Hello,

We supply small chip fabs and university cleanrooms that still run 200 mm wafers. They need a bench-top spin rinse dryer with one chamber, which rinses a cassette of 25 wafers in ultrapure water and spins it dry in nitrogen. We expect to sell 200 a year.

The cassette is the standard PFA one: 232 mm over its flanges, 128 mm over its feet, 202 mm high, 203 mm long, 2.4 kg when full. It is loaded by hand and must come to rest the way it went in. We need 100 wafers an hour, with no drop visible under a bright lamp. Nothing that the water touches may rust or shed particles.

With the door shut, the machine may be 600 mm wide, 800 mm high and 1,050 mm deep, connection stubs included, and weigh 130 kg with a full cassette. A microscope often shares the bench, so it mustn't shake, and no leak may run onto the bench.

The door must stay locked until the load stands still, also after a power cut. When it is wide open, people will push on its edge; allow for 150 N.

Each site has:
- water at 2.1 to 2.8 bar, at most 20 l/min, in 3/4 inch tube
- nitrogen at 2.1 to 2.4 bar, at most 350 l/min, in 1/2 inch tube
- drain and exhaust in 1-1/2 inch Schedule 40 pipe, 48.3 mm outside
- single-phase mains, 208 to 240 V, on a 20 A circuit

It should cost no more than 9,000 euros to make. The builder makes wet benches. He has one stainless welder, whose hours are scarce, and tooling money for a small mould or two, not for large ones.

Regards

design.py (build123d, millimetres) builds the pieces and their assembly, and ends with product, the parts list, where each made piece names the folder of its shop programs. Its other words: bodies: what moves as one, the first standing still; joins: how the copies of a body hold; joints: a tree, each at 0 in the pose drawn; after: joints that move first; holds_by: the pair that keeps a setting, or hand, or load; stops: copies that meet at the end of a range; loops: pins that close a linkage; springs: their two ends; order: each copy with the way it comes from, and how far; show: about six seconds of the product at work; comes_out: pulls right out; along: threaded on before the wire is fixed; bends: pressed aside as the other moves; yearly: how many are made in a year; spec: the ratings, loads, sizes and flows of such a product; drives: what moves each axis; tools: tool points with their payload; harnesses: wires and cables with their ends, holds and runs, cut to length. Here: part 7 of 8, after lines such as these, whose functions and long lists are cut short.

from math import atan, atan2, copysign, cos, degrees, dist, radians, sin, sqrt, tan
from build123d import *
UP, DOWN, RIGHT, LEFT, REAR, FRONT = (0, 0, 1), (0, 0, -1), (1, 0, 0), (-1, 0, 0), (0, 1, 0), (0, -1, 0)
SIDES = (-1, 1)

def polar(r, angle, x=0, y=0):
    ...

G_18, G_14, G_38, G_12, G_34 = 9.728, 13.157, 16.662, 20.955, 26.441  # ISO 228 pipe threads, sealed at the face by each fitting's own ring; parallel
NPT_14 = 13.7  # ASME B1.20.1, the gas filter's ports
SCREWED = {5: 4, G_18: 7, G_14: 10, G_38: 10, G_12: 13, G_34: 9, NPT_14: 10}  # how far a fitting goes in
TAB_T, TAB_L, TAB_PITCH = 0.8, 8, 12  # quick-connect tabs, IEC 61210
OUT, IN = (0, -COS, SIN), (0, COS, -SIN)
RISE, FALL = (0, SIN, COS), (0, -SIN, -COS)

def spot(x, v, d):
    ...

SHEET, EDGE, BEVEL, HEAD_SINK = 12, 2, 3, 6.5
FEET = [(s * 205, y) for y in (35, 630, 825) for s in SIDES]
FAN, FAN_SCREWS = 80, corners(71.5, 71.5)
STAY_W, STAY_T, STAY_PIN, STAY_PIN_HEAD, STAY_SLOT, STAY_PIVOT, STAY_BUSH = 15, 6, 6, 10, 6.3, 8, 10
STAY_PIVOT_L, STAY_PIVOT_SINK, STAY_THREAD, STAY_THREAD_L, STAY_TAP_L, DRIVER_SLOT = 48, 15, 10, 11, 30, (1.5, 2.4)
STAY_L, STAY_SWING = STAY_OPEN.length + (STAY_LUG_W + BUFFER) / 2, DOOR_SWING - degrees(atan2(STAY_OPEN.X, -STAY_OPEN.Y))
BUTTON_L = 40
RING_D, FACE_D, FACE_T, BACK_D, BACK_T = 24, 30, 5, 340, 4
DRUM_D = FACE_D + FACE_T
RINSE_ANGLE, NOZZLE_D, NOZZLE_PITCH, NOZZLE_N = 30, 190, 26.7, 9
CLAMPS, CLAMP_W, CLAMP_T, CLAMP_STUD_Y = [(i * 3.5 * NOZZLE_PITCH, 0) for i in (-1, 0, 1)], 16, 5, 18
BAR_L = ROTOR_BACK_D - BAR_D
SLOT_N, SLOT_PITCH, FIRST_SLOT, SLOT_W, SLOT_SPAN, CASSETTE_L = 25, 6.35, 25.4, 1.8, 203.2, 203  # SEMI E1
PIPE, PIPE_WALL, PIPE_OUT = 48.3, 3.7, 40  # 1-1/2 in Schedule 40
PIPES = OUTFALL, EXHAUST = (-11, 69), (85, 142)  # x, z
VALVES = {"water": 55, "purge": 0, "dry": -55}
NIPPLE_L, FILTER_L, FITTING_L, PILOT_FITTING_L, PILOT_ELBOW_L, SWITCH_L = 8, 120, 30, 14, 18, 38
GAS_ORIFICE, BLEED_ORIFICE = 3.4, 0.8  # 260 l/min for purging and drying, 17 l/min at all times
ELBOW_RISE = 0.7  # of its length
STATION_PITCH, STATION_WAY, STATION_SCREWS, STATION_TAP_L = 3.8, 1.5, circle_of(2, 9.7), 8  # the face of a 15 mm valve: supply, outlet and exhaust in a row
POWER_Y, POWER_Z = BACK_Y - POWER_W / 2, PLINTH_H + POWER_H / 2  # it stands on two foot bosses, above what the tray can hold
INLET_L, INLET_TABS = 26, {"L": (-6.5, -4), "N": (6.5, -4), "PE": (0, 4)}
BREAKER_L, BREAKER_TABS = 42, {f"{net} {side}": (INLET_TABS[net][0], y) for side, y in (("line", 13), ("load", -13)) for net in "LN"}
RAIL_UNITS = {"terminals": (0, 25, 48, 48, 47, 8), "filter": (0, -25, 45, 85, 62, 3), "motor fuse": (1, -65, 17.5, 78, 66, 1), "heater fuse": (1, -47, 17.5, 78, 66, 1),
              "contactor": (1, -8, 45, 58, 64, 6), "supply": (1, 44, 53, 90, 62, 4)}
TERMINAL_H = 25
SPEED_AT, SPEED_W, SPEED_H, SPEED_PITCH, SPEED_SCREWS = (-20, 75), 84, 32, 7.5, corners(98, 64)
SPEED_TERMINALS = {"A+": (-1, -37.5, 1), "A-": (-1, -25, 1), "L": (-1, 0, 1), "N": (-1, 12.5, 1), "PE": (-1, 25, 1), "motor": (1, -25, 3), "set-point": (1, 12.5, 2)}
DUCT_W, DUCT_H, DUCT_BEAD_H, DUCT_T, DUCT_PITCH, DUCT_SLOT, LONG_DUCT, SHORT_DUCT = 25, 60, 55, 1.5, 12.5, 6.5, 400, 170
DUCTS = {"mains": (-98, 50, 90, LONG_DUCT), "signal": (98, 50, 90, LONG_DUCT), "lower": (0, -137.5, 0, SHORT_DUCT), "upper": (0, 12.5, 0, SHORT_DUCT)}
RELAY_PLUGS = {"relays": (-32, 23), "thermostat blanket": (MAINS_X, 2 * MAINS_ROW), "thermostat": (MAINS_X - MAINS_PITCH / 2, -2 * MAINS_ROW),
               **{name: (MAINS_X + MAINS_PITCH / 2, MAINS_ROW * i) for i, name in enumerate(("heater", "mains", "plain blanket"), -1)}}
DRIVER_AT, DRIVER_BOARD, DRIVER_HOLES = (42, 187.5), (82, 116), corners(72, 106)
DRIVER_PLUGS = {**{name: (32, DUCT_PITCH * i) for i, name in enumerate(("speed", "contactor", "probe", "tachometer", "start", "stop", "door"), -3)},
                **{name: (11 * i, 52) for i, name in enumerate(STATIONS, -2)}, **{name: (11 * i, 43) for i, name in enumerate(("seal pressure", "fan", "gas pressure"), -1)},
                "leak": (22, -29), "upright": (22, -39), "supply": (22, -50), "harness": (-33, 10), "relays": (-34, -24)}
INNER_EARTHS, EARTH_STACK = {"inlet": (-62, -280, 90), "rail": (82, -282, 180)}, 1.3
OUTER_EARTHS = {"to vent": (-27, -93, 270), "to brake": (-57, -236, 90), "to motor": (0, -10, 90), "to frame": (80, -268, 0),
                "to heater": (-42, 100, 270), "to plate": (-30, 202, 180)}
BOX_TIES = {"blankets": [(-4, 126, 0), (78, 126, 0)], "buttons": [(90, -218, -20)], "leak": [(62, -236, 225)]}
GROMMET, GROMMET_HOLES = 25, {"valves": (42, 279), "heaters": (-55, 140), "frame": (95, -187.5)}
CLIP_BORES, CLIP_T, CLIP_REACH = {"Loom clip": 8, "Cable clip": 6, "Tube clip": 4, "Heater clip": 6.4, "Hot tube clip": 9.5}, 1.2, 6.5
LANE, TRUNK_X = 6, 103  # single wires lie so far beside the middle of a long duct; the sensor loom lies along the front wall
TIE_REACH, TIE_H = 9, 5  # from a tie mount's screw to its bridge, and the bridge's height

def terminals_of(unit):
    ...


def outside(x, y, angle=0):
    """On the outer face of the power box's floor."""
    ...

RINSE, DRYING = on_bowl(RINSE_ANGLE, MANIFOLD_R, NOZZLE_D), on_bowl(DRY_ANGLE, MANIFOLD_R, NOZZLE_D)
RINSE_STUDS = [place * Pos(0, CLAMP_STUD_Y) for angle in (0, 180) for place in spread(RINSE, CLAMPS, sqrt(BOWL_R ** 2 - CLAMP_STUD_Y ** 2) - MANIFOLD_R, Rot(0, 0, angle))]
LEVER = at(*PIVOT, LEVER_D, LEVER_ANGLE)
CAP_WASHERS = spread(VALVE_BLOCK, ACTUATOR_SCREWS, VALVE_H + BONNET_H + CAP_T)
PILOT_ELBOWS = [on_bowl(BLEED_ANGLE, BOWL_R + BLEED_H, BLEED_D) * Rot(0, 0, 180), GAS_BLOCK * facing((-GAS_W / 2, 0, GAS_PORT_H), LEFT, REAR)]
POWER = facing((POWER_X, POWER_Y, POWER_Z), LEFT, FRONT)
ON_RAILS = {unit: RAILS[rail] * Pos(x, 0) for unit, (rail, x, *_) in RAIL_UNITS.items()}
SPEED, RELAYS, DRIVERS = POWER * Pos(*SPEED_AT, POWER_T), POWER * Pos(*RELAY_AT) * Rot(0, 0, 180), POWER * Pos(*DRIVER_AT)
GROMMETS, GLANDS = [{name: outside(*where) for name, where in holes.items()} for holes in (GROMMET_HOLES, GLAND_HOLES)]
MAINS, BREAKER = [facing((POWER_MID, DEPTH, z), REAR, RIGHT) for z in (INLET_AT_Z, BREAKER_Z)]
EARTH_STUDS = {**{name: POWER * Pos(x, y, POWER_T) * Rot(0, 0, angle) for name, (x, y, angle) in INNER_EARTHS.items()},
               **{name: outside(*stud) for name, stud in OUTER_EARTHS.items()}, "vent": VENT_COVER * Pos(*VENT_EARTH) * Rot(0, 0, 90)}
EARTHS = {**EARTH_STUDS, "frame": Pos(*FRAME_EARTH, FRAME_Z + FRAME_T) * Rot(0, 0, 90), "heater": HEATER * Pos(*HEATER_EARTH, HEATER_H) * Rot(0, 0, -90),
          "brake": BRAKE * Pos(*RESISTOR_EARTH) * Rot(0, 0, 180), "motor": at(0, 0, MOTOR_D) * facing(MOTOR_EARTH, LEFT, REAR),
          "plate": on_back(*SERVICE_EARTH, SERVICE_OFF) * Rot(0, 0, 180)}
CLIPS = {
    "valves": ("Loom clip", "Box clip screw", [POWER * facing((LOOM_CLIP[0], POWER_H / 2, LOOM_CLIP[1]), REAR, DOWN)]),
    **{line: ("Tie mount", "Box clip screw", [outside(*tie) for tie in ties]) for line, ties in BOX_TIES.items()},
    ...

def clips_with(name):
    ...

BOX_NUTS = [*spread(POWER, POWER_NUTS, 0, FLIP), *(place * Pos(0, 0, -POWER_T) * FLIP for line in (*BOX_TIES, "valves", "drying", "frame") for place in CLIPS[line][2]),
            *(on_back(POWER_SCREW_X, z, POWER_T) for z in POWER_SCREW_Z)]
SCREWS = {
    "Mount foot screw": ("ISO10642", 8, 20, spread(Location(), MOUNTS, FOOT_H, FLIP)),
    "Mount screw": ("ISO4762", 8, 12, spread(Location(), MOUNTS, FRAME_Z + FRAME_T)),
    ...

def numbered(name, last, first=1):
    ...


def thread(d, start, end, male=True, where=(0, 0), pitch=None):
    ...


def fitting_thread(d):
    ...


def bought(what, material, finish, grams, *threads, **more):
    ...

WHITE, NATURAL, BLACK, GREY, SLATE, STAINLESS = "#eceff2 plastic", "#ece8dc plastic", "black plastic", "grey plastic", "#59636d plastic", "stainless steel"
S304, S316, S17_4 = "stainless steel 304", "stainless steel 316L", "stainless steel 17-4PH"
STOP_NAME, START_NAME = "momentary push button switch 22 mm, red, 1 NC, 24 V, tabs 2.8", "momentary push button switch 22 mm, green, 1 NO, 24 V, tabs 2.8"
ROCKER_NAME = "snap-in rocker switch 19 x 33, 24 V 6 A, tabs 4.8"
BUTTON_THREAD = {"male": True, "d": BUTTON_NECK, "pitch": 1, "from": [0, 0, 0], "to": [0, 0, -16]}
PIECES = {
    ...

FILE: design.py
    "Pilot fitting": bought("push-in fitting G1/8 for 4 mm tube", "PVDF", NATURAL, 4, fitting_thread(G_18)),
    "Rinse elbow": bought("PFA flare elbow fitting G3/8 for 1/2 in tube, swivelling", "PFA", NATURAL, 30, fitting_thread(G_38)),
    "Drying elbow": bought("PFA flare elbow fitting G1/4 for 3/8 in tube, swivelling", "PFA", NATURAL, 24, fitting_thread(G_14)),
    "Pilot elbow": bought("push-in elbow fitting G1/8 for 4 mm tube, swivelling", "PVDF", NATURAL, 6, fitting_thread(G_18)),
    "Pilot tee": bought("push-in run tee fitting G1/8 for 4 mm tube, swivelling", "PVDF", NATURAL, 8, fitting_thread(G_18)),
    "Holding valve": bought("pilot-operated check valve M5, for 4 mm tube, with manual release", "brass C360", "nickel", 20, fitting_thread(5)),
    "Silencer": bought("sintered exhaust silencer G1/8", "sintered bronze", "bronze", 9, fitting_thread(G_18)),
    "Blanking plug": bought("blanking plug G1/8 with sealing ring", "brass C360", "nickel", 6, fitting_thread(G_18)),
    "Bleed orifice": bought(f"push-in fitting G1/8 for 4 mm tube, with orifice {BLEED_ORIFICE}", "PVDF", NATURAL, 4, fitting_thread(G_18)),
    "Seal elbow": bought("barbed elbow fitting M5 for 4 mm tube", "PVDF", NATURAL, 1, thread(5, 0, -5)),
    "Stem elbow": bought("elbow fitting with two barbs for 4 mm tube", "PVDF", NATURAL, 1),
    "Filter nipple": bought("hexagon nipple G1/4 to 1/4 NPT", S316, STAINLESS, 30, fitting_thread(G_14), thread(NPT_14, NIPPLE_L, NIPPLE_L + SCREWED[NPT_14])),
    "Filter fitting": bought(f"PFA flare elbow fitting 1/4 NPT for 3/8 in tube, swivelling, with orifice {GAS_ORIFICE}", "PFA", NATURAL, 24, fitting_thread(NPT_14)),
    "Gas filter": bought("in-line gas filter 0.01 um, 300 l/min, 1/4 NPT female", S316, STAINLESS, 300,
                         thread(NPT_14, 0, 13, False), thread(NPT_14, FILTER_L, FILTER_L - 13, False)),
    "Pressure switch": bought("pressure switch 0.3 to 2 bar, 24 V, G1/8, tabs 6.3", "PA6-GF30", BLACK, 45, fitting_thread(G_18)),
    "Flow switch": bought("pressure switch, 1 NO, shuts at 0.3 bar, 250 V 4 A, to 120 C, G1/8, tabs 6.3", S316, STAINLESS, 90, fitting_thread(G_18)),
    "Pilot valve": bought("3/2 solenoid valve 15 mm, normally shut, 24 V 2 W, with JST XH socket, gasket and two captive M3 screws", "PBT-GF30", BLACK, 36,
                          *(thread(3, 0, -4, True, p) for p in STATION_SCREWS)),
    "Cartridge heater": bought("cartridge heater 240 V 350 W, G1/2, with thermal fuse and M12 power socket for 150 C", S316, STAINLESS, 150, fitting_thread(G_12)),
    "Gas thermostat": bought("screw-in thermostat 120 C, 250 V 10 A, M4, tabs 6.3", "brass C360", "nickel", 12, thread(4, 0, -6)),
    "Thermostat blanket heater": bought("silicone blanket heater 152 x 197, 220 V 290 W, with thermostat, thermal cut-out and three leads", "silicone", "#b5482a rubber", 110),
    "Plain blanket heater": bought("silicone blanket heater 152 x 197, 220 V 290 W, with thermal fuse 110 C and two leads", "silicone", "#b5482a rubber", 92),
    "Resistivity probe": bought("resistivity probe, cell constant 0.01, with thermistor 10k B3950 and M8 socket, G3/4", "PVDF", BLACK, 90, thread(G_34, 0, -SHEET)),
    "Door switch": bought("reed door interlock switch 24 V, flat, with leads", "ABS", BLACK, 5),
    "Stop switch": bought(STOP_NAME, "PA6", SLATE, 25, BUTTON_THREAD),
    "Stop button": bought(STOP_NAME, "PC", "#9c1020 plastic", 3),
    "Start switch": bought(START_NAME, "PA6", SLATE, 25, BUTTON_THREAD),
    "Start button": bought(START_NAME, "PC", "#0b6b55 plastic", 3),
    "Switch nut": bought("switch nut M22 x 1", "PA6", BLACK, 2, {**BUTTON_THREAD, "male": False, "to": [0, 0, 5]}),
    "Power switch": bought(ROCKER_NAME, "PA6", BLACK, 12),
    "Power rocker": bought(ROCKER_NAME, "PC", "#7a1420 plastic", 2),
    "Mains inlet": bought("mains inlet IEC 60320 C20, 250 V 16 A, tabs 6.3", "PA6-GF30", BLACK, 25),
    "Breaker": bought("snap-in rocker circuit breaker, two poles, 250 V 16 A, tabs 6.3", "PA6-GF30", BLACK, 45),
    "Fan": bought("fan 80 x 25, 24 V 2 W", "PBT-GF30", BLACK, 85, *(thread(4, 0, 25, False, p) for p in FAN_SCREWS)),
    "Brake resistor": bought("aluminium-housed resistor 22 ohm 50 W, with potted terminals and insulated leads", "aluminium 6063-T6", "gold", 35),
    "DIN rail": bought("rail EN 60715 35 x 7.5, 160 long", "steel DC01", "zinc steel", 55),
    **{f"{name} duct{part}": bought(f"slotted wiring duct{part} {DUCT_W} x {DUCT_H}, {length} long", "PVC", GREY, round(grams * length))
       for name, length in (("Long", LONG_DUCT), ("Short", SHORT_DUCT)) for part, grams in (("", 0.18), (" cover", 0.055))},
    "Terminal block": bought("row of eight rail terminals 4 mm2: three bridged for L, three for N, two for earth", "PA6", GREY, 90),
    "Fuse holder": bought("rail fuse holder with slow fuse 8 A", "PA6", WHITE, 60),
    "Contactor": bought("contactor 16 A, coil 24 V, 2 NO and 2 NC poles", "PA6-GF30", GREY, 220),
    "Mains filter": bought("rail mains filter 250 V 16 A", "PA6-GF30", "aluminium", 260),
    "Power supply": bought("rail power supply 230 V to 24 V 60 W", "PC-ABS", "dark grey plastic", 190),
    "Speed controller": bought("DC motor speed controller 230 V to 90 V 6 A, peak 10 A, with isolated set-point input and double armature terminals",
                               "aluminium 5052-H32", "aluminium", 340),
    "Cassette": bought("static-dissipative PFA cassette for 25 wafers of 200 mm", "PFA", "#141618 plastic", 1100, prop=True),
    "Wafer": bought("silicon wafer 200 mm", "silicon", "dark grey paint", 53, prop=True),
}

# ---- Bodies and joins
WAFERS = numbered("Wafer", SLOT_N)
RIMS, SIDE_PANELS = ["Left base rim-1", "Right base rim-1"], ["Left side panel-1", "Right side panel-1"]
HATCH_INSERTS = [numbered("Hatch insert", 6), numbered("Hatch insert", 12, 7)]
SUPPORT_BARS, RETAINING_RODS = numbered("Cassette support", 4), numbered("Retaining rod", 2)
COUPLING_PARTS = ["Coupling shaft hub-1", "Coupling spider-1", "Coupling motor hub-1"]
LOGIC_STANDOFFS, BOX_STANDOFFS, BOX_CLINCH_NUTS = numbered("Standoff", 6), numbered("Standoff", 14, 7), numbered("Box clinch nut", len(BOX_NUTS))
*BOX_STUDS, VENT_STUD = numbered("Earth stud", len(EARTH_STUDS))
BODIES = {
    "frame": ["Base floor-1"],
    "door": ["Door-1", "Door handle-1", "Window-1", "Door seal-1", "Seal closure-1", "Stem elbow-1", "Seal elbow-1", "Door magnet-1", "Stay pivot-1", "Door bush-1",
             *numbered("Window screw", 8), *numbered("Handle screw", 2), "Magnet screw-1"],
    "stay": ["Door stay-1", "Stay bush-1", *numbered("Stay buffer", 2), "Stay pin-2", "Stay clip-2"],
    "rotor": ["Rotor shaft-1", "Drive plate-1", "Rotor plate-1", "Rotor ring-1", *SUPPORT_BARS, *RETAINING_RODS, *numbered("Rod sleeve", 2), *numbered("Rotor bolt", 4),
              *numbered("Bearing inner ring", 2), "Bearing spacer-1", "Bearing lock nut-1", "Cam key-1", "Stop cam-1", "Cam screw-1", "Tachometer disc-1",
              *numbered("Disc screw", 2), *numbered("Disc washer", 2), *numbered("Rod screw", 4), *COUPLING_PARTS, "Motor shaft-1",
              "Shaft spacer-1", "Spacer O-ring-1", "Drive key-1", "Shaft cap-1", "Cap O-ring-1", *numbered("Rod lock washer", 4), *numbered("Rotor lock washer", 4)],
    "cassette": ["Cassette-1", *WAFERS],
    "positioner rod": ["Cylinder rod-1", "Clevis-1", "Clevis lock nut-1"],
    "stop lever": ["Stop lever-1", "Lever bush-1", "Follower stud-1", "Follower washer-1", "Follower nut-1"],
    "follower": ["Follower roller-1"],
    **{f"{name} poppet": [f"Valve piston-{i}", f"Valve poppet-{i}", f"Piston O-ring-{i}", f"Stem O-ring-{i}"] for i, name in enumerate(VALVES, 1)},
    "stop button": ["Stop button-1"],
    "start button": ["Start button-1"],
    "rocker": ["Power rocker-1"],
}


def joined(how, first, *others):
    return [[other, first, how] for other in others]


JOINS = [
    # hot-gas welds
    *joined("weld", "Base floor-1", "Plinth-1", *RIMS, "Back panel-1", "Cover cleat-1", "Cover cleat-2", *numbered("Foot boss", len(FEET))),
    *(j for i, rim in enumerate(RIMS, 1) for j in joined("weld", rim, "Plinth-1", "Back panel-1", f"Cover cleat-{i}")),
    *(j for i, panel in enumerate(SIDE_PANELS, 1) for j in joined("weld", panel, "Top panel-1", "Bulkhead-1", f"Shroud skirt-{i}")),
    *joined("weld", "Top panel-1", "Bulkhead-1"),
    *joined("weld", "Back panel-1", "Rear trough-1"),
    *joined("weld", "Controller shelf-1", "Bulkhead-1", "Left side panel-1"),
    *joined("weld", "Front panel-1", "Fascia-1"),
    *(j for wall in ("inlet", "outlet") for j in joined("weld", f"Drain {wall} wall-1", "Drain floor-1", "Drain cover-1", "Trap baffle-1", "Trap weir-1", *numbered("Drain end wall", 2))),
    *(j for wall in numbered("Drain end wall", 2) for j in joined("weld", wall, "Drain floor-1", "Drain cover-1")),
    *joined("weld", "Drain cover-1", "Trap baffle-1"),
    *joined("weld", "Drain floor-1", "Trap weir-1"),
    *joined("weld", "Splash baffle-1", "Drain cover-1", "Trap baffle-1", "Exhaust pipe-1"),
    *joined("weld", "Drain inlet wall-1", "Drain spigot-1"),
    *joined("weld", "Drain outlet wall-1", "Outlet pipe-1", "Exhaust pipe-1"),
    # TIG and stud welds
    *joined("weld", "Bowl wall-1", "Drain trough-1", "Faceplate-1", "Bowl back-1", "Bleed port-1", "Weld stud-1", "Weld stud-2", *numbered("Rinse stud", len(RINSE_STUDS))),
    *joined("weld", "Faceplate-1", "Bowl ring-1", "Drain trough-1", "Bowl lug-1", "Hinge post-1", *numbered("Stay lug", 2)),
    *joined("weld", "Bowl back-1", "Drain tube-1", "Drain trough-1", "Bowl lug-2", "Bowl lug-3"),
    *joined("weld", "Seam ring-1", "Bowl wall-1", "Bowl back-1"),
    *joined("weld", "Rotor plate-1", *SUPPORT_BARS),
    *joined("weld", "Rotor ring-1", *SUPPORT_BARS),

    *joined("press", "Rotor shaft-1", "Bearing inner ring-1", "Bearing inner ring-2"),
    *joined("press", "Bearing housing-1", "Magnetic fluid seal-1"),
    *joined("press", "Drive flange-1", "Bowl seal-1"),
    *joined("press", "Stop lever-1", "Lever bush-1"),
    *joined("press", "Upper hinge block-1", "Upper hinge pin-1"),
    *joined("press", "Lower hinge block-1", "Hinge socket-1"),
    *joined("press", "Door-1", "Door bush-1"),

    *joined("press", "Door stay-1", "Stay bush-1"),
    *joined("press", "Valve block-1", "Check valve-1"),
    *joined("press", "Seal closure-1", "Stem elbow-1"),
    *(j for panel, inserts in zip(SIDE_PANELS, HATCH_INSERTS) for j in joined("press", panel, *inserts)),
    *([f"Rod sleeve-{i}", f"Retaining rod-{i}", "press"] for i in (1, 2)),
    *([f"Nozzle swirler-{i}", f"Spray nozzle-{i}", "press"] for i in range(1, NOZZLE_N + 1)),
    *joined("press", "Controller chassis-1", *LOGIC_STANDOFFS, *numbered("Chassis clinch nut", 4)),
    *joined("press", "Power box-1", *BOX_STANDOFFS, *BOX_CLINCH_NUTS, *BOX_STUDS),
    *joined("press", "Vent cover-1", VENT_STUD),
    *joined("press", "Motor cradle-1", *numbered("Cradle clinch nut", 4)),
    *joined("solder", "Display board-1", *numbered("Key switch", 5)),
    *joined("solder", "Logic board-1", "Harness socket-1"),
    ["Coupling shaft hub-1", "Rotor shaft-1", "clamp"], ["Coupling motor hub-1", "Motor shaft-1", "clamp"],
    *joined("clamp", "Drain hose-1", "Hose clamp-1", "Hose clamp-2"),
    *joined("clamp", "Cylinder case-1", "Cylinder switch-1"),
    *joined("press", "Drain hose-1", "Drain tube-1", "Drain spigot-1"),
    *joined("glue", "Bowl wall-1", "Thermostat blanket heater-1", "Plain blanket heater-1"),
    *joined("glue", "Door seal-1", "Seal closure-1"),  # with FKM cement, cured hot
    *joined("glue", "Bezel-1", "Membrane panel-1", "Display window-1"),
    *joined("snap", "Bearing housing-1", *numbered("Bearing circlip", 2)),
    *joined("snap", "Bulkhead-1", "Snap stud-1", "Snap stud-2"),
    *joined("snap", "Bezel-1", "Power switch-1"),
    *joined("snap", "Back panel-1", "Breaker-1"),
    *joined("snap", "DIN rail-1", "Terminal block-1", "Mains filter-1"),
    *joined("snap", "DIN rail-2", "Fuse holder-1", "Fuse holder-2", "Contactor-1", "Power supply-1"),
    *([f"{name} duct cover-{i}", f"{name} duct-{i}", "snap"] for name, last in (("Long", 2), ("Short", 3)) for i in range(1, last + 1)),
    *joined("rests", "Cassette-1", *WAFERS),
]


# ---- Order of assembly
def way_of(place, axis=UP):
    return tuple((place * Pos(*axis)).position - place.position)


def put(names, way=None, travel=40):
    names = [names] if isinstance(names, str) else names
    return {"put": names, "from": way, "travel": travel} if way else {"put": names}


def group(name, *steps):
    return {"group": name, "steps": list(steps)}


def by_sides(name, places, travel):
    """One step for all copies of a name that go in from the same side."""
    sides = {}
    for i, place in enumerate(places, 1):
        sides.setdefault(tuple(round(c, 6) for c in way_of(place)), []).append(f"{name}-{i}")
    return [put(same, way, travel) for way, same in sides.items()]


def fasten(*names, travel=None):
    return [step for name in names for step in by_sides(name, SCREWS[name][3], travel or SCREWS[name][2] + 2)]


def clip_on(*lines, beyond=()):
    """Puts the clips of these lines, and then their screws; beyond is the rest of a longer way out."""
    return [{"put": [f"{name}-{clips_with(name).index(place) + 1}" for place in places], "path": [Vector(way_of(places[0])) * 15, *beyond]}
            for *names, places in map(CLIPS.get, lines) for name in names]


def earthed(*names, travel=40):
    """Lock washer and lug, and the nut where there is a stud."""
    return [put(f"Earth {piece}-{list(EARTHS).index(name) + 1}", way_of(EARTHS[name]), travel)
            for name in names for piece in ("lock washer", "lug", "nut") if piece != "nut" or name in EARTH_STUDS]


ORDER = [
    put("Base floor-1"), put(numbered("Foot boss", len(FEET)), DOWN), put("Plinth-1", FRONT), put(RIMS[0], LEFT), put(RIMS[1], RIGHT), put("Back panel-1", REAR),
    put(numbered("Cover cleat", 2), UP, 80), put(numbered("Levelling foot", len(FEET)), DOWN), put("Rear trough-1", REAR), put("Tray drain-1", REAR),
    put(numbered("Isolator", 4), UP, 60), *fasten("Mount foot screw"),
    put("Leak switch-1", UP), *fasten("Leak switch screw"),
    group("exhaust", put("Splash baffle-1"), put("Exhaust pipe-1", REAR)),
    group("drain box", put("Drain cover-1"), put("@exhaust", DOWN), put(["Trap baffle-1", *numbered("Drain end wall", 2)], DOWN, 80),
          put("Drain outlet wall-1", REAR, 380), put("Drain inlet wall-1", FRONT), put("Trap weir-1", DOWN, 80), put("Drain floor-1", DOWN),
          put("Outlet pipe-1", REAR), put("Drain spigot-1", FRONT), *clip_on("probe"), put("Resistivity probe-1", UP, 170)),
    {"put": ["@drain box"], "path": [[0, -60, 0], [0, 0, 750]]}, put(numbered("Drain box screw", 4), UP, 720),
    put(numbered("Resistor spacer", 4), UP), put("Resistor plate-1", UP), *fasten("Resistor plate screw"), put(numbered("Brake resistor", 2), UP), *fasten("Resistor screw"),
    *earthed("brake"), *fasten("Brake earth screw"),

    group("shaft", put("Rotor shaft-1"), put("Spacer O-ring-1", OUT), put("Shaft spacer-1", OUT), put("Drive key-1", FALL)),
    group("shaft cap", put("Shaft cap-1"), put("Cap O-ring-1", OUT)),
    group("lever", put("Stop lever-1"), put("Lever bush-1", OUT), put(["Follower stud-1", "Follower roller-1"], OUT), put("Follower washer-1", IN), put("Follower nut-1", IN)),
    group("cylinder", put("Cylinder bracket-1"), put(["Cylinder case-1", "Cylinder rod-1"], RISE, 60), put("Clevis lock nut-1", FALL), put("Clevis-1", FALL),
          put("Cylinder switch-1", RISE, 70), put("Pilot tee-1", RISE)),
    group("motor", put("Motor plate-1"), put(["Motor case-1", "Motor shaft-1"], IN, 50), *fasten("Motor screw"), *earthed("motor"), *fasten("Motor earth screw")),
    group("drive", put("Bearing housing-1"), put("Bearing circlip-1", OUT, 50), put("Bearing circlip-2", IN),
          put(["Bearing outer ring-1", "Bearing inner ring-1"], OUT, 60), put("Bearing wave washer-1", OUT), put("Magnetic fluid seal-1", OUT),
          put("Drive flange-1", OUT), *fasten("Housing screw"), put("Bowl seal-1", OUT), put("Seal retainer-1", OUT), *fasten("Retainer screw"),
          put("@shaft", OUT, 200), put("Bearing spacer-1", IN, 140), put(["Bearing outer ring-2", "Bearing inner ring-2"], IN, 100), put("Bearing lock nut-1", IN, 80),
          put("Drive plate-1", OUT), put("@shaft cap", OUT),
          put("Positioner plate-1", IN, 80), *fasten("Plate screw"), put("Cam key-1", FALL, 10), put("Stop cam-1", IN, 70), *fasten("Cam screw"),
          put("Lever pivot-1", IN), put("@lever", IN, 60), put("Pivot clip-1", LEFT, 15), put("@cylinder", way_of(LEVER, RIGHT), 90), *fasten("Bracket screw"),
          put(numbered("Sensor spacer", 2), IN), put("Tachometer board-1", IN), *fasten("Sensor screw"), put("Tachometer disc-1", IN), put(numbered("Disc washer", 2), IN),
          *fasten("Disc screw"), put(COUPLING_PARTS, IN), put(numbered("Motor post", 4), IN), put("@motor", IN, 60), *fasten("Post screw"), put("Flange O-ring-1", OUT, 50),
          put("Drive guard-1", RISE, 180), *fasten("Guard screw")),
    group("cradle", put("Motor cradle-1"), put(numbered("Cradle clinch nut", 2), RIGHT), put(numbered("Cradle clinch nut", 4, 3), LEFT), *clip_on("cradle", "tachometer")),
    group("stay", put("Door stay-1"), put("Stay bush-1", RISE)),
    *(group(f"nozzle {i}", put(f"Spray nozzle-{i}"), put([f"Nozzle swirler-{i}", f"Nozzle washer-{i}"], way_of(RINSE))) for i in range(1, NOZZLE_N + 1)),
    group("bowl", put("Bowl wall-1"), put("Drain trough-1", FALL, 80), put("Bleed port-1", way_of(PILOT_ELBOWS[0])), put(numbered("Weld stud", 2), way_of(DRYING)),
          put("Seam ring-1", IN), put("Bowl back-1", IN), put("Drain tube-1", IN), put("Faceplate-1", OUT), put("Bowl ring-1", OUT),
          put([*numbered("Bowl lug", 3), "Hinge post-1", *numbered("Stay lug", 2)], IN), put("Seal elbow-2", IN), *clip_on("hinge", beyond=[Vector(IN) * 20, [100, 0, 0]]),
          put("@stay", OUT, STAY_L + STAY_W), put(numbered("Stay washer", 2), LEFT), {"put": ["Stay pin-1"], "path": [Vector(RISE) * 25, Vector(IN) * 40, [-300, 0, 0]]},
          put("Stay clip-1", IN, 20), put("Stay buffer-2", RISE), put("Stay pin-2", RISE), put("Stay buffer-1", FALL), put("Stay clip-2", IN, 20),
          put(numbered("Rinse stud", len(RINSE_STUDS)), way_of(RINSE)), put("Thermostat blanket heater-1", LEFT), put("Plain blanket heater-1", RIGHT),
          put("Rinse gasket-1", way_of(RINSE), 60), put("Rinse manifold-1", way_of(RINSE), 60), put(numbered("Manifold clamp", len(CLAMPS)), way_of(RINSE)),
          put(numbered("Manifold washer", 8, 3), way_of(RINSE)), put(numbered("Manifold nut", 8, 3), way_of(RINSE)), put("Rinse fitting-1", IN),
          *({"put": [f"@nozzle {i}"], "path": [Vector(way_of(RINSE)) * -50, Vector(OUT) * BACK_D]} for i in range(NOZZLE_N, 0, -1)),
          put("Drying gasket-1", way_of(DRYING)), put("Drying manifold-1", way_of(DRYING)), put(numbered("Manifold washer", 2), way_of(DRYING)),
          put(numbered("Manifold nut", 2), way_of(DRYING)), put("Drying elbow-1", way_of(DRYING)), put("Pilot elbow-1", way_of(PILOT_ELBOWS[0])),
          put(["Stop switch-1", "Stop button-1"], OUT, 60), put(["Start switch-1", "Start button-1"], OUT, 60),
          {"put": numbered("Switch nut", 2), "path": [Vector(IN) * (BUTTON_L + TAB_L), [-100, 0, 0]]}, put("Bottom frame-1", DOWN, 300), *fasten("Frame bolt"),
          *earthed("frame"), *fasten("Frame earth screw"), put("Faceplate grommet-1", IN, 20),
          put("Door bumper-1", OUT), put("Door switch-1", OUT), *fasten("Door switch screw"),
          *clip_on("front", "seal"), *clip_on("door", beyond=[Vector(IN) * 25, Vector(RISE) * 500]),
          put("@drive", IN, 80), *fasten("Flange screw"),
          *clip_on("left lug", "right lug", "left flange", "right flange", "both blankets", "right blanket", beyond=[Vector(RISE) * 250]),
          {"put": ["@cradle"], "path": [Vector(FALL) * 80, Vector(IN) * 280]}, *fasten("Cradle screw"),
          put(numbered("Cradle washer", 2), LEFT), put(numbered("Cradle washer", 4, 3), RIGHT), *fasten("Cradle bolt"),
          put("Drain hose-1", IN), put("Hose clamp-1", IN, 70), put("Hose clamp-2", REAR)),
    {"put": ["@bowl"], "path": [[0, -25, 0], [0, 0, 750]]}, {"put": numbered("Mount screw", 2), "path": [[0, 0, 16], [0, -150, 0]]}, put(numbered("Mount screw", 4, 3), UP),
    *(group(f"rod {i}", put(f"Retaining rod-{i}"), put(f"Rod sleeve-{i}", OUT, BAR_L + 5)) for i in (1, 2)),
    group("rotor", put("Rotor plate-1"), put(SUPPORT_BARS, OUT), put("Rotor ring-1", OUT), put("@rod 1", RISE, 90), put("@rod 2", RISE, 90),
          put(numbered("Rod lock washer", 2), OUT), put(numbered("Rod lock washer", 4, 3), IN), *fasten("Rod screw")),
    put("@rotor", OUT, 330), put(numbered("Rotor lock washer", 4), OUT), *fasten("Rotor bolt"),

    *(group(f"{name} piston", put(f"Valve piston-{i}"), put([f"Piston O-ring-{i}", f"Stem O-ring-{i}"], REAR, 70)) for i, name in enumerate(VALVES, 1)),
    *(group(f"{name} valve", put(f"Valve bonnet-{i}"), put(f"Bonnet O-ring-{i}", REAR), put(f"@{name} piston", FRONT, 90), put(f"Valve diaphragm-{i}", REAR),
            put(f"Valve poppet-{i}", REAR)) for i, name in enumerate(VALVES, 1)),
    group("valves", put("Valve block-1"), put("Check valve-1", UP, 80), *(put(f"@{name} valve", FRONT, 60) for name in VALVES), put(numbered("Valve spring", 3), FRONT),
          put(numbered("Valve cap", 3), FRONT), put(numbered("Bonnet washer", len(CAP_WASHERS)), FRONT), *fasten("Bonnet screw"), put("Water inlet-1", REAR),
          put("Rinse elbow-1", UP), put(["Drying fitting-1", "Bleed orifice-1", *numbered("Bonnet fitting", 3)], LEFT), put("Drying elbow-2", DOWN)),
    put("@valves", FRONT, 80), *fasten("Valve block screw"),
    group("gas inlet", put("Gas block-1"), put("Nitrogen inlet-1", REAR), put("Pressure switch-1", FRONT), put("Pilot elbow-2", LEFT), put("Filter nipple-1", UP),
          put("Gas filter-1", UP), put("Filter fitting-1", UP)),
    put("@gas inlet", FRONT, 60), *fasten("Gas block screw"),
    group("heater", put("Heater manifold-1"), put(["Gas fitting-1", "Gas thermostat-1", "Flow switch-1"], FRONT), put("Gas fitting-2", UP),
          *earthed("heater"), *fasten("Manifold earth screw")),
    group("pilots", put("Pilot manifold-1"), put(numbered("Pilot valve", 5), FRONT), put([*numbered("Bonnet fitting", 7, 4), "Seal orifice-1"], DOWN),
          put("Pilot fitting-1", RIGHT), put("Silencer-1", LEFT), put("Blanking plug-1", LEFT), put("Blanking plug-2", RIGHT)),
    group("regulator", put("Seal regulator-1"), put("Pressure switch-2", LEFT), put("Holding valve-1", UP)),
    group("services", put("Service plate-1"), put(numbered("Heater spacer", 4), FRONT), put("@heater", FRONT), *fasten("Heater screw", travel=80),
          put("@pilots", FRONT), *fasten("Pilot manifold screw"), put("@regulator", FRONT), *fasten("Regulator screw", travel=80),
          put("Short duct-3", FRONT), *fasten("Pilot duct screw", travel=50), *earthed("plate"), *fasten("Plate earth screw")),
    *clip_on("panel", "vent"), put(numbered("Service plate spacer", 4), FRONT), {"put": ["@services"], "path": [[0, -20, 0], [0, 0, 600]]},
    *fasten("Service plate screw"), *clip_on("cartridge", "feed"),
    group("vent", put("Vent cover-1"), put(VENT_STUD, REAR), *earthed("vent"), put("Fan-1", FRONT), *fasten("Fan screw")), put("@vent", REAR), *fasten("Vent screw"),

    group("power box", put("Power box-1"), put([*BOX_STANDOFFS, *BOX_STUDS[:len(INNER_EARTHS)]], RIGHT), *by_sides("Box clinch nut", BOX_NUTS, 40),
          put(BOX_STUDS[len(INNER_EARTHS):], LEFT, 100), put([*numbered("Grommet", len(GROMMETS)), *numbered("Cable gland", 2), "Sensor gland-1"], RIGHT),
          put([*numbered("Gland nut", 2), "Sensor gland nut-1"], LEFT, 100), *clip_on(*BOX_TIES), *clip_on("frame", beyond=[[-100, 0, 0]]),
          put([*numbered("DIN rail", 2), *numbered("Long duct", 2), *numbered("Short duct", 2)], LEFT, 100), *fasten("Rail screw", "Duct screw", travel=100),
          put(["Terminal block-1", "Fuse holder-1", "Fuse holder-2", "Contactor-1", "Mains filter-1", "Power supply-1"], LEFT, 100),
          put("Speed controller-1", LEFT, 100), put(numbered("Power box washer", 4), LEFT, 100), *fasten("Speed controller screw"),
          put(["Relay board-1", "Driver board-1"], LEFT, 100), *fasten("Power board screw"),
          *earthed(*INNER_EARTHS, travel=100), put(numbered("Lid spacer", 4), LEFT, 100),
          put("Cable gland-3", FRONT), put("Gland nut-3", REAR, 20)),
    put("@power box", UP, 720), put(numbered("Power box washer", 7, 5), REAR), *fasten("Power box screw"),
    put("Mains inlet-1", REAR), *fasten("Inlet screw"), put("Breaker-1", REAR, 60), *earthed(*OUTER_EARTHS, travel=15),
    *clip_on("drying", beyond=[[0, 0, 400]]), *clip_on("valves"),
    put("Short duct cover-3", FRONT),  # the looms are laid before the ducts are shut
    *({"put": [name], "path": [[-45, 0, 0], [0, 0, 600]]} for name in (*numbered("Short duct cover", 2), "Long duct cover-2")),
    {"put": ["Long duct cover-1"], "path": [[-9, 0, 0], [0, -6, 0], [-36, 0, 0], [0, 0, 600]]},
    {"put": ["Power lid-1"], "path": [[-5, 0, 0], [0, 0, 500]]}, *fasten("Power lid screw"),

    group("lower hinge", put("Lower hinge block-1"), put("Hinge socket-1", RISE, 60), put("Lower hinge pin-1", RISE), put("Jam nut-1", RISE),
          put(numbered("Hinge sleeve", 4, 3), OUT)),
    group("hollow pin", put("Upper hinge pin-1"), put("Pin O-ring-1", RISE), put("Pin O-ring-2", FALL)),
    group("upper hinge", put("Upper hinge block-1"), put("@hollow pin", FALL), put(numbered("Hinge sleeve", 2), OUT), put("Hinge O-ring-1", IN)),
    group("seal", put("Door seal-1"), put("Seal closure-1", OUT)),
    group("window", put("Window-1"), put("@seal", IN), put("Stem elbow-1", OUT)),
    group("door", put("Door-1"), put("Door bush-1", FALL, 120), put(["Door magnet-1", "Seal elbow-1"], IN), put("@window", IN), *fasten("Magnet screw", "Window screw"),
          put("Door handle-1", LEFT), *fasten("Handle screw"), put("@lower hinge", FALL), put("@upper hinge", RISE)),
    group("load", put("Cassette-1"), put(WAFERS, RISE, 200)), put("@load", OUT, 330),
    put("@door", OUT, 60), *fasten("Hinge screw"),
    {"put": ["Stay pivot-1"], "path": [Vector(FALL) * (STAY_PIVOT_SINK + STAY_PIVOT_L + 2), Vector(OUT) * 15, [0, -60, 60]]},

    group("shroud", put("Top panel-1"), put("Bulkhead-1", DOWN), put("Controller shelf-1", REAR), put(SIDE_PANELS[0], LEFT), put(SIDE_PANELS[1], RIGHT),
          put("Shroud skirt-1", RIGHT), put("Shroud skirt-2", LEFT), put(HATCH_INSERTS[0], LEFT), put(HATCH_INSERTS[1], RIGHT)),
    put("@shroud", UP, 720), *fasten("Shroud screw"), put("Cartridge heater-1", RIGHT, 320),  # through the hatch, as in service
    put("Service hatch-1", LEFT), put("Service hatch-2", RIGHT), *fasten("Hatch screw"),
    group("display", put("Display board-1"), put(numbered("Key switch", 5), FRONT)),
    group("keypad", put("Bezel-1"), put("Display window-1", FRONT), put("Membrane panel-1", FRONT), put(["Power switch-1", "Power rocker-1"], FRONT),
          put("@display", REAR), *fasten("Display board screw")),
    group("logic", put("Logic board-1"), put("Harness socket-1", UP)),
    group("controller", put("Controller chassis-1"), put(LOGIC_STANDOFFS, DOWN), put(numbered("Chassis clinch nut", 2), RIGHT), put(numbered("Chassis clinch nut", 4, 3), LEFT),
          {"put": ["@logic"], "path": [[0, -8, 0], [0, 0, 90]]}, *fasten("Logic board screw"), put(numbered("Jack screw", 2), REAR),
          put("@keypad", FRONT), *fasten("Chassis screw"), put("Controller lid-1", UP), *fasten("Controller lid screw"),
          put("Harness plug-1", REAR)),  # on its loop, drawn out through the bulkhead
    put("@controller", FRONT, 270), *fasten("Bezel screw"),
    group("front cover", put("Front panel-1"), put("Fascia-1", UP), put(numbered("Snap stud", 2), REAR)),
    put("@front cover", FRONT, 60), *fasten("Cover screw"),
]


# ---- Wiring and tubes
def point(place, x=0, y=0, z=0):
    return tuple((place * Pos(x, y, z)).position)


def in_box(x, y, z):
    return point(POWER, x, y, z)


def end(on, by, place, where, out=UP, row=RIGHT, **more):
    """An end on a placed unit, given in the unit's own frame."""
    return {"on": on, "by": by, "at": point(place, *where), "out": way_of(place, out), "row": way_of(place, row), **more}


def header(board, ref, **more):
    return {"board": f"{board} board-1", "ref": ref, **more}


def driver_plugs(*circuits, **more):
    return {CIRCUITS[name][0]: header("Driver", CIRCUITS[name][0], keyed="marker sleeve with the header's number", **more) for name in circuits}


def relay_plugs(*refs, **more):
    return {ref: header("Relay", ref, keyed="coding pins", **more) for ref in refs}


def inline(name, side, mates, **more):
    """One half of an in-line plug. Side -1 is the one toward the supply, and has the shrouded socket contacts."""
    by, mouth, way, row = INLINE_PLUGS[name]
    return {"by": by, "at": mouth, "out": tuple(Vector(way) * side), "row": row, "mates": mates, **more}


def terminal(unit, pole, side, poles=1):
    """Ferrules in a rail unit, from this pole on; side is 1 for its upper row and -1 for the lower."""
    row = terminals_of(unit)[pole - 1:pole - 1 + poles]
    return end(RAIL_COPIES[unit], "ferrule", ON_RAILS[unit], (sum(row) / poles, side * RAIL_UNITS[unit][3] / 2, TERMINAL_H), (0, side, 0),
               **({"pitch": row[1] - row[0]} if poles > 1 else {}))


def speed_terminal(name):
    side, y, _ = SPEED_TERMINALS[name]
    return end("Speed controller-1", "ferrule", SPEED, (side * SPEED_W / 2, y, TERMINAL_H), (side, 0, 0), REAR, pitch=SPEED_PITCH)


def spades(on, place, length, width=6.3, where=(0, 0)):
    """Insulated receptacles on the tabs at a unit's back."""
    return end(on, f"spade {width}", place, (*where, -length - TAB_L), DOWN, pitch=TAB_PITCH)


def flags(on, place, length, where=(0, 0)):
    """Insulated flag receptacles on the tabs on a unit's top."""
    return end(on, "flag 6.3", place, (*where, length + TAB_L), REAR, pitch=TAB_PITCH)


def lug(name):
    i = list(EARTHS).index(name) + 1
    return end(EARTHED.get(name, f"Earth stud-{i}"), "ring M4", EARTHS[name], (16, 0, 3.1), RIGHT, UP, drawn=f"Earth lug-{i}")


def mouth(on, place, length=PILOT_FITTING_L, **more):
    return end(on, "fitting", place, (0, 0, length), **more)


def elbow(on, place, length=PILOT_ELBOW_L, **more):
    return end(on, "fitting", place, (length, 0, ELBOW_RISE * length), RIGHT, UP, **more)


def barb(on, place, **more):
    return end(on, "fitting", place, (10, 0, 4), RIGHT, UP, **more)


def clipped(*lines):
    """The holds that the P-clips of these lines give, numbered along each line."""
    holds = {}
    for line in lines:
        name, _, places = CLIPS[line]
        for i, place in enumerate(places, 1):
            r = CLIP_BORES[name] / 2
            holds[f"{line} {i}"] = {"by": f"{name}-{clips_with(name).index(place) + 1}", "at": point(place, r + CLIP_REACH, 0, r + CLIP_T), "along": way_of(place, REAR)}
    return holds


def tied(line, *bundles):
    """Cable ties on the mounts of a line, round bundles of these sizes."""
    return {f"{line} {i}": {"tie": f"Tie mount-{clips_with('Tie mount').index(place) + 1}", "at": point(place, TIE_REACH, 0, TIE_H + d / 2), "along": way_of(place, RIGHT)}
            for i, (place, d) in enumerate(zip(CLIPS[line][2], bundles), 1)}


def gland(copy, place):
    return {"by": copy, "at": point(place, z=8), "along": way_of(place)}


def fork(where, along):
    return {"at": where, "along": along}


def strip(where, along):
    return {"by": "strip", "at": where, "along": along}


def covered(cover, *via):
    return {"via": list(via), "cover": cover}


def dressed(first, *via, **more):
    """Bent by hand along its points, and cut to that way."""
    return {"via": [first, 0, *via], "dressed": True, **more}


def nearest_slot(along):
    return DUCT_PITCH * round(along / DUCT_PITCH)


def entry(start, duct, lane):
    """x, y in the power box at which a wire, led straight through a duct's nearest slot, meets its lane."""
    *middle, angle, _ = DUCTS[duct]
    where, along, athwart = list(Plane(POWER).to_local_coords(Vector(start)))[:2], *((1, 0) if angle else (0, 1))
    off, beside = where[athwart] - middle[athwart], lane if angle else 0
    where[along] += (nearest_slot(where[along]) - where[along]) * (off - beside) / (off - copysign(DUCT_W / 2, off))
    where[athwart] = middle[athwart] + beside
    return where


def ducted(first, start, ducts, level, stop, last, lane=-LANE, **more):
    """A run between two points of the power box, through its ducts and so far above its floor."""
    names = ducts.split()
    junctions = [sorted((DUCTS[a], DUCTS[b]), key=lambda duct: duct[2]) for a, b in zip(names, names[1:])]
    path = [entry(start, names[0], lane), *((upright[0] + lane, level_one[1]) for level_one, upright in junctions), entry(stop, names[-1], lane)]
    way = [start, *(in_box(*p, level) for p in path), stop]
    legs = [dist(a, b) for a, b in zip(way, way[1:])]
    return dressed(first, *way, last, **{"in": DUCT_COPIES[name] for name, leg in zip(names, legs[1:]) if leg > sum(legs) / 2}, **more)


def ahead(terminal_end):
    """Where a wire may begin to bend behind its ferrule."""
    return tuple(Vector(terminal_end["at"]) + Vector(terminal_end["out"]) * 11)


def over_plug(name, level):
    return point(DRIVERS, *DRIVER_PLUGS[name], level)


def into_duct(name, level, last, *via):
    """From a plug at the driver board's edge, through the slot beside it and down the signal duct."""
    y = nearest_slot(DRIVER_AT[1] + DRIVER_PLUGS[name][1])
    return dressed(CIRCUITS[name][0], over_plug(name, level), *via, in_box(TRUNK_X, y, level), last, **{"in": DUCT_COPIES["signal"]})


def through(grommet, *off):
    return point(POWER * Pos(*GROMMET_HOLES[grommet]), *off)


def wires(name, last, first=None, pins=(1, 1), size="AWG22"):
    """The wires of a circuit from its header, or from first, to last; pins are the first that it takes at each end."""
    ref, nets, colours, amps = CIRCUITS[name]
    return [[net, f"{first or ref}.{pins[0] + i}", f"{last}.{pins[1] + i}", f"{size} {colour}", amps] for i, (net, colour) in enumerate(zip(nets.split(), colours.split()))]


def cable(kind, d, name, first, last, pins="1234"):
    """A circuit as the cores of a cable; pins are those at its last end."""
    _, nets, colours, amps = CIRCUITS[name]
    return {"kind": kind, "d": d, "from": first, "to": last,
            "cores": [[net, str(i), pin, colour, 0 if net == "PE" else amps] for i, (net, pin, colour) in enumerate(zip(nets.split(), pins, colours.split()), 1)]}


def power_wire(net, first, last, amps):
    return [net, *(name if "." in name else f"{name}.1" for name in (first, last)), POWER_WIRES[net.split("_")[0]], amps]


def hose(name, after, size, first, last, *via, clips=()):
    kind, d = size
    return {"name": f"{name} tube", "after": after, "ends": {"in": first, "out": last}, "holds": clipped(*clips), "runs": [["in", *via, "out"]],
            "cables": [{"kind": kind, "d": d, "from": "in", "to": "out"}]}


def last_screw(line):
    _, name, places = CLIPS[line]
    return f"{name}-{clips_with(name).index(places[-1]) + 1}"


# Supplies
#   208 to 240 V, 8 A of 16: inlet, two-pole breaker, mains filter, terminals, all in 2.5 mm2. The inlet's earth has a stud of its own in the box; from other studs
#   leads go to the earth terminals, bottom frame, motor, heater manifold, service plate, vent cover and resistor plate.
#   90 V DC, 4.8 A: fuse 1 (8 A), both NO poles of the contactor, speed controller; 1.5 mm2.
#   24 V DC, 0.8 A of 2.5: power supply, fuse (2 A) on the driver board, control cable, power rocker; from there to the logic board, which makes 5 V, and back to all coils.
# Loads and inputs; CIRCUITS names the header and the nets of each
#   Motor 373 W: speed controller (set by 0 to 10 V), motor cable. The dropped contactor's NC poles lay both brake resistors across the armature: brake cable.
#   Blankets 2 x 290 W: fuse 2 (8 A), relay K1, blanket loom, thermostat and cut-out on the left blanket, whose third lead feeds the right one and its thermal fuse.
#   Cartridge heater 350 W: fuse 2, relay K2, gas heater loom, with gas thermostat and flow switch in series.
#   Five pilot valves, 2 W each, and the coils of both relays: transistors of the driver board. Fan 2 W: on with the power rocker. Valve loom, with both pressure switches.
#   Stop button, leak switch and door switch: in series with the driver board's self-holding relay, which only the start button pulls in. It feeds the coils of
#   contactor, heater relays and water, purge and dry pilots; those of contactor and water also pass the seal's pressure switch. Sensor loom and button loom.
#   The positioner's pilot is fed through the driver board's standstill relay, which a timer of its own shuts 40 s after the contactor has dropped or the power
#   has come on; the braked rotor stands after 30. Only the positioner's gas opens the holding valve, so that the door stays locked as long.
#   The controller switches this pilot on only when the tachometer, too, has given no pulse for 2 s.
#   Tachometer, and resistivity probe with its thermistor: screened cables in the sensor loom. Cylinder switch: a cable of its own.
# Circuits: header, nets in the order of its pins, colours, amps
CIRCUITS = {
    "supply": ("J2", "+24V_IN GND", "red black", 0.8),
    "seal": ("J3", "+24V_ON SEAL_COIL", "red white", 0.09),
    "positioner": ("J4", "+24V_STILL POSITIONER_COIL", "red violet", 0.09),
    "dry": ("J5", "+24V_RUN DRY_COIL", "red orange", 0.09),
    "purge": ("J6", "+24V_RUN PURGE_COIL", "red grey", 0.09),
    "water": ("J7", "SEAL_OK WATER_COIL", "red pink", 0.09),
    "relays": ("J8", "BLANKETS_COIL +24V_RUN HEATER_COIL", "white red violet", 0.04),
    "fan": ("J9", "+24V_ON GND", "red black", 0.09),
    "stop": ("J10", "+24V_ON STOP_OK", "red orange", 0.45),
    "leak": ("J11", "STOP_OK TRAY_OK", "orange violet", 0.45),
    "door": ("J12", "TRAY_OK DOOR_OK", "violet grey", 0.45),
    "seal pressure": ("J13", "+24V_RUN SEAL_OK", "red yellow", 0.22),
    "contactor": ("J14", "SEAL_OK CONTACTOR_COIL", "red white", 0.13),
    "start": ("J15", "+24V_ON START", "red white", 0.01),
    "gas pressure": ("J16", "+24V_ON GAS_OK", "red brown", 0.01),
    "upright": ("J17", "+24V_ON UPRIGHT", "brown black", 0.01),
    "tachometer": ("J18", "+5V TACHO GND", "brown green white", 0.03),
    "speed": ("J19", "SPEED GND", "yellow black", 0.01),
    "probe": ("J20", "CELL_A CELL_B THERMISTOR GND", "brown white blue black", 0.01),
    # relay board
    "left blanket": ("J2", "L_BLANKETS L_BLANKETS_OK N", "brown black blue", 2.9),
    "right blanket": ("J3", "L_BLANKETS_OK N", "black blue", 1.45),
    "cartridge": ("J5", "L_HEATER_OK N", "brown blue", 1.5),
    # logic board
    "rocker": ("J3", "+24V +24V_ON", "red orange", 0.8),
    # on terminals
    "motor": (None, "A+ A- PE", "brown blue green-yellow", 4.8),
    "brake": (None, "BRAKE+ BRAKE-", "brown blue", 3),  # 8 A at first, which dies away within 30 s
}
MAINS_AMPS, MOTOR_AMPS, HEATER_AMPS, SUPPLY_AMPS = 8, 4.8, 4.4, 0.3
POWER_WIRES = {"L": "2.5 mm2 brown", "N": "2.5 mm2 blue", "PE": "2.5 mm2 green-yellow", "A+": "1.5 mm2 black", "A-": "1.5 mm2 grey"}
HOT_WIRE, BRAKE_WIRE, BOX_WIRE = "1 mm2 silicone", "1.5 mm2 silicone", "AWG22 PTFE"  # the last is rated 600 V, as it shares a duct with mains wires
CORE_COLOURS = ("white brown green yellow grey pink blue red black violet grey-pink red-blue white-green brown-green white-yellow yellow-brown white-grey grey-brown "
                "white-pink pink-brown white-blue brown-blue white-red brown-red white-black").split()  # DIN 47100
WATER_HOSE, GAS_HOSE, BLEED_HOSE, PILOT_HOSE = ("white PFA hose 12.7x9.5", 12.7), ("white PFA hose 9.5x6.4", 9.5), ("white PFA hose 4x2.5", 4), ("blue PU hose 4x2.5", 4)
RAIL_COPIES = {"terminals": "Terminal block-1", "filter": "Mains filter-1", "motor fuse": "Fuse holder-1", "heater fuse": "Fuse holder-2", "contactor": "Contactor-1",
               "supply": "Power supply-1"}
DUCT_COPIES = dict(zip(DUCTS, numbered("Long duct", 2) + numbered("Short duct", 2)))
EARTHED = {"frame": "Bottom frame-1", "heater": "Heater manifold-1", "brake": "Resistor plate-1", "motor": "Motor case-1", "plate": "Service plate-1"}
# The steps after which wires are laid: bowl unit and power box on the bench, the back panel before the box stands in front of it, and what joins them
ON_BOWL, IN_BOX, ON_PANEL, JOINED = "Hose clamp-2", "Gland nut-3", "Vent screw-4", last_screw("valves")
BUTTON_TIE = outside(*BOX_TIES["buttons"][0])
# In-line plugs, where the bowl unit, door switch, vent cover and resistors part from the rest: kind, mouth, way toward the load, and row
INLINE_PLUGS = {
    "blankets": ("Mini-Fit 2x3", in_box(46, 126, -9), FRONT, UP),
    "buttons": ("JST SM 6", point(BUTTON_TIE, 49, 0, 8), way_of(BUTTON_TIE, RIGHT), way_of(BUTTON_TIE, REAR)),
    "door": ("JST SM 2", spot(-207, 20, DRUM_D + 6), RISE, RIGHT),
    "fan": ("JST SM 2", (-96, 836, 270), DOWN, RIGHT),
    "brake": ("Powerpole 2", (98, 750, 175), REAR, RIGHT),
}

# Inside the power box each clamp takes one wire. Terminals 1 to 3 are L, 4 to 6 N, 7 and 8 earth; the contactor's poles are NO, NO, NC, NC and the coil.
CLAMPS_IN_BOX = {
    **{f"terminal {pole}": terminal("terminals", pole, 1) for pole in range(1, 9)},
    **{f"feed {net}": terminal("terminals", pole, -1) for net, pole in (("L", 3), ("N", 5), ("PE", 7), ("stud", 8))},
    **{f"filter {net}": terminal("filter", pole, -1) for pole, net in enumerate(("PE", "N", "L"), 1)},
    **{f"supply {net}": terminal("supply", pole, -1) for pole, net in enumerate(("L", "N", "PE"), 1)},
    **{f"{fuse} {name}": terminal(fuse, 1, side) for fuse in ("motor fuse", "heater fuse") for name, side in (("in", -1), ("out", 1))},
    **{f"contactor {name}": terminal("contactor", pole, side) for names, side in (("1 3 R1 R3", 1), ("2 4", -1)) for pole, name in enumerate(names.split(), 1)},
    **{f"speed {name}": speed_terminal(name) for name in ("A+", "A-", "L", "N", "PE")},
}
# net, from, to, amps, ducts, level and lane
BOX_LINKS = [
    ("L", "terminal 1", "heater fuse in", HEATER_AMPS, "lower", 27, 0),
    ("L", "terminal 2", "motor fuse in", MOTOR_AMPS, "lower", 32, 0),
    ("N", "terminal 4", "contactor 3", MOTOR_AMPS, "lower mains upper", 37, -LANE),
    ("PE", "terminal 7", "speed PE", 0, "lower mains", 13.5, -LANE),
    ("L_MOTOR", "motor fuse out", "contactor 1", MOTOR_AMPS, "upper", 27, 0),
    ("L_RUN", "contactor 2", "speed L", MOTOR_AMPS, "lower mains", 22.5, -LANE),
    ("N_RUN", "contactor 4", "speed N", MOTOR_AMPS, "lower mains", 18, -LANE),
    ("A+", "speed A+", "contactor R1", CIRCUITS["brake"][3], "mains upper", 22.5, 0),
    ("A-", "speed A-", "contactor R3", CIRCUITS["brake"][3], "mains upper", 18, 0),
]
FILTER_LINKS = {"L": 16, "N": 22, "PE": 28}  # how far each loops below the filter
SUPPLY_LINKS = {"L": 3, "N": 6, "PE": 8}  # their terminals


def filter_link(net):
    (x, y, z), (_, other, _) = CLAMPS_IN_BOX[f"filter {net}"]["at"], CLAMPS_IN_BOX[f"feed {net}"]["at"]
    return dressed(f"filter {net}", (x, y, z - FILTER_LINKS[net]), (x, other, z - FILTER_LINKS[net]), f"feed {net}")

def supply_link(net):
    """Straight across the lower duct."""
    names = f"terminal {SUPPLY_LINKS[net]}", f"supply {net}"
    start, stop = [ahead(CLAMPS_IN_BOX[name]) for name in names]
    slots = [in_box(nearest_slot(POWER_Y - y), DUCTS["lower"][1] + s * DUCT_W / 2, TERMINAL_H + 2) for s, (_, y, _) in zip(SIDES, (start, stop))]
    return dressed(names[0], start, *slots, stop, names[1])


BOX_WIRING = [
    {"name": "Mains wiring", "after": IN_BOX,
     "ends": {**CLAMPS_IN_BOX, **relay_plugs("J4"), "stud": lug("rail")},
     "runs": [*map(filter_link, FILTER_LINKS), *map(supply_link, SUPPLY_LINKS),
              dressed("feed stud", ahead(CLAMPS_IN_BOX["feed stud"]), in_box(45, INNER_EARTHS["rail"][1], 5), "stud"),
              *(ducted(a, ahead(CLAMPS_IN_BOX[a]), ducts, level, ahead(CLAMPS_IN_BOX[b]), b, lane) for _, a, b, _, ducts, level, lane in BOX_LINKS),
              *(ducted(a, ahead(CLAMPS_IN_BOX[a]), ducts, level, point(RELAYS, *RELAY_PLUGS["mains"], arch), "J4")
                for a, ducts, level, arch in (("heater fuse out", "upper mains", 42, 50), ("terminal 5", "lower mains", 46.5, 56)))],
     "wires": [*(power_wire(net, f"filter {net}", f"feed {net}", MAINS_AMPS * (net != "PE")) for net in FILTER_LINKS), power_wire("PE", "feed stud", "stud", 0),
               *(power_wire(net, f"terminal {pole}", f"supply {net}", SUPPLY_AMPS * (net != "PE")) for net, pole in SUPPLY_LINKS.items()),
               *(power_wire(*link[:4]) for link in BOX_LINKS),
               power_wire("L_FUSED>L", "heater fuse out", "J4.1", HEATER_AMPS), power_wire("N", "terminal 5", "J4.2", HEATER_AMPS)]},
    {"name": "Control wiring", "after": IN_BOX,
     "ends": {**driver_plugs("supply", "contactor", "speed", "relays"), "relay board": header("Relay", "J1"), "24 V": terminal("supply", 3, 1), "0 V": terminal("supply", 4, 1),
              "coil": terminal("contactor", 5, 1, 2), "set-point": speed_terminal("set-point")},
     "runs": [*(ducted("J2", over_plug("supply", level), "signal upper", level, ahead(terminal("supply", pole, 1)), name)
                for name, pole, level in (("24 V", 3, 30), ("0 V", 4, 27))),
              ducted("J14", over_plug("contactor", 38), "signal upper", 38, ahead(terminal("contactor", 5, 1, 2)), "coil"),
              ducted("J19", over_plug("speed", 34), "signal", 34, ahead(speed_terminal("set-point")), "set-point", cover="twisted"), ["J8", 65, "relay board"]],
     "wires": [wires("supply", "24 V", size=BOX_WIRE)[0], wires("supply", "0 V", pins=(1, 0), size=BOX_WIRE)[1], *wires("contactor", "coil", size=BOX_WIRE),
               *wires("speed", "set-point", size=BOX_WIRE), *wires("relays", "relay board", size=BOX_WIRE)]},
    {"name": "Inlet wiring", "after": "Breaker-1",
     "ends": {**{f"inlet {net}": spades("Mains inlet-1", MAINS, INLET_L, where=tab) for net, tab in INLET_TABS.items()},
              **{name: spades("Breaker-1", BREAKER, BREAKER_L, where=tab) for name, tab in BREAKER_TABS.items()},
              "filter N": terminal("filter", 2, 1), "filter L": terminal("filter", 3, 1), "stud": lug("inlet")},
     "runs": [dressed("inlet L", in_box(-53, -239, 51.5), in_box(-53, -196, 51.5), "L line"), dressed("inlet N", in_box(-53, -239, 38.5), in_box(-53, -196, 38.5), "N line"),
              dressed("inlet PE", in_box(-62, -247, 45), in_box(-62, -247, 5), "stud"),
              ["L load", 85, in_box(-30, -162, 54), in_box(-12, -155, 40), "filter L"], ["N load", 60, in_box(-45, -160, 42), in_box(-29, -154, 34), "filter N"]],
     "wires": [*(power_wire(net, f"inlet {net}", f"{net} line", MAINS_AMPS) for net in "LN"), power_wire("PE", "inlet PE", "stud", 0),
               *(power_wire(f"{net}_ON", f"{net} load", f"filter {net}", MAINS_AMPS) for net in "LN")]},
]

# Earth leads from the studs outside the power box: free length, and where each is led. Those of frame and motor let the bowl unit float; the vent's lets its cover come off.
EARTH_LEADS = {"vent": (190, (-120, 785, 190), (-85, 812, 205), (-62, 832, 245)), "brake": (85, (-110, 790, 140)), "motor": (175, (-85, 733, 400)), "frame": (130, (-150, 575, 75)),
               "heater": (140, (-80, 772, 405)), "plate": (72,)}
PIPE_TIE = polar(PIPE / 2 + 3.5, 65, *EXHAUST)  # x, z of the brake cable on the exhaust pipe
POWER_WIRING = [
    {"name": "Earth leads", "after": JOINED,
     "ends": {name: lug(name) for unit in EARTH_LEADS for name in (f"to {unit}", unit)},
     "runs": [[f"to {unit}", *via, unit] for unit, via in EARTH_LEADS.items()],
     "wires": [["PE", f"to {unit}.1", f"{unit}.1", "2.5 mm2 silicone green-yellow"] for unit in EARTH_LEADS]},
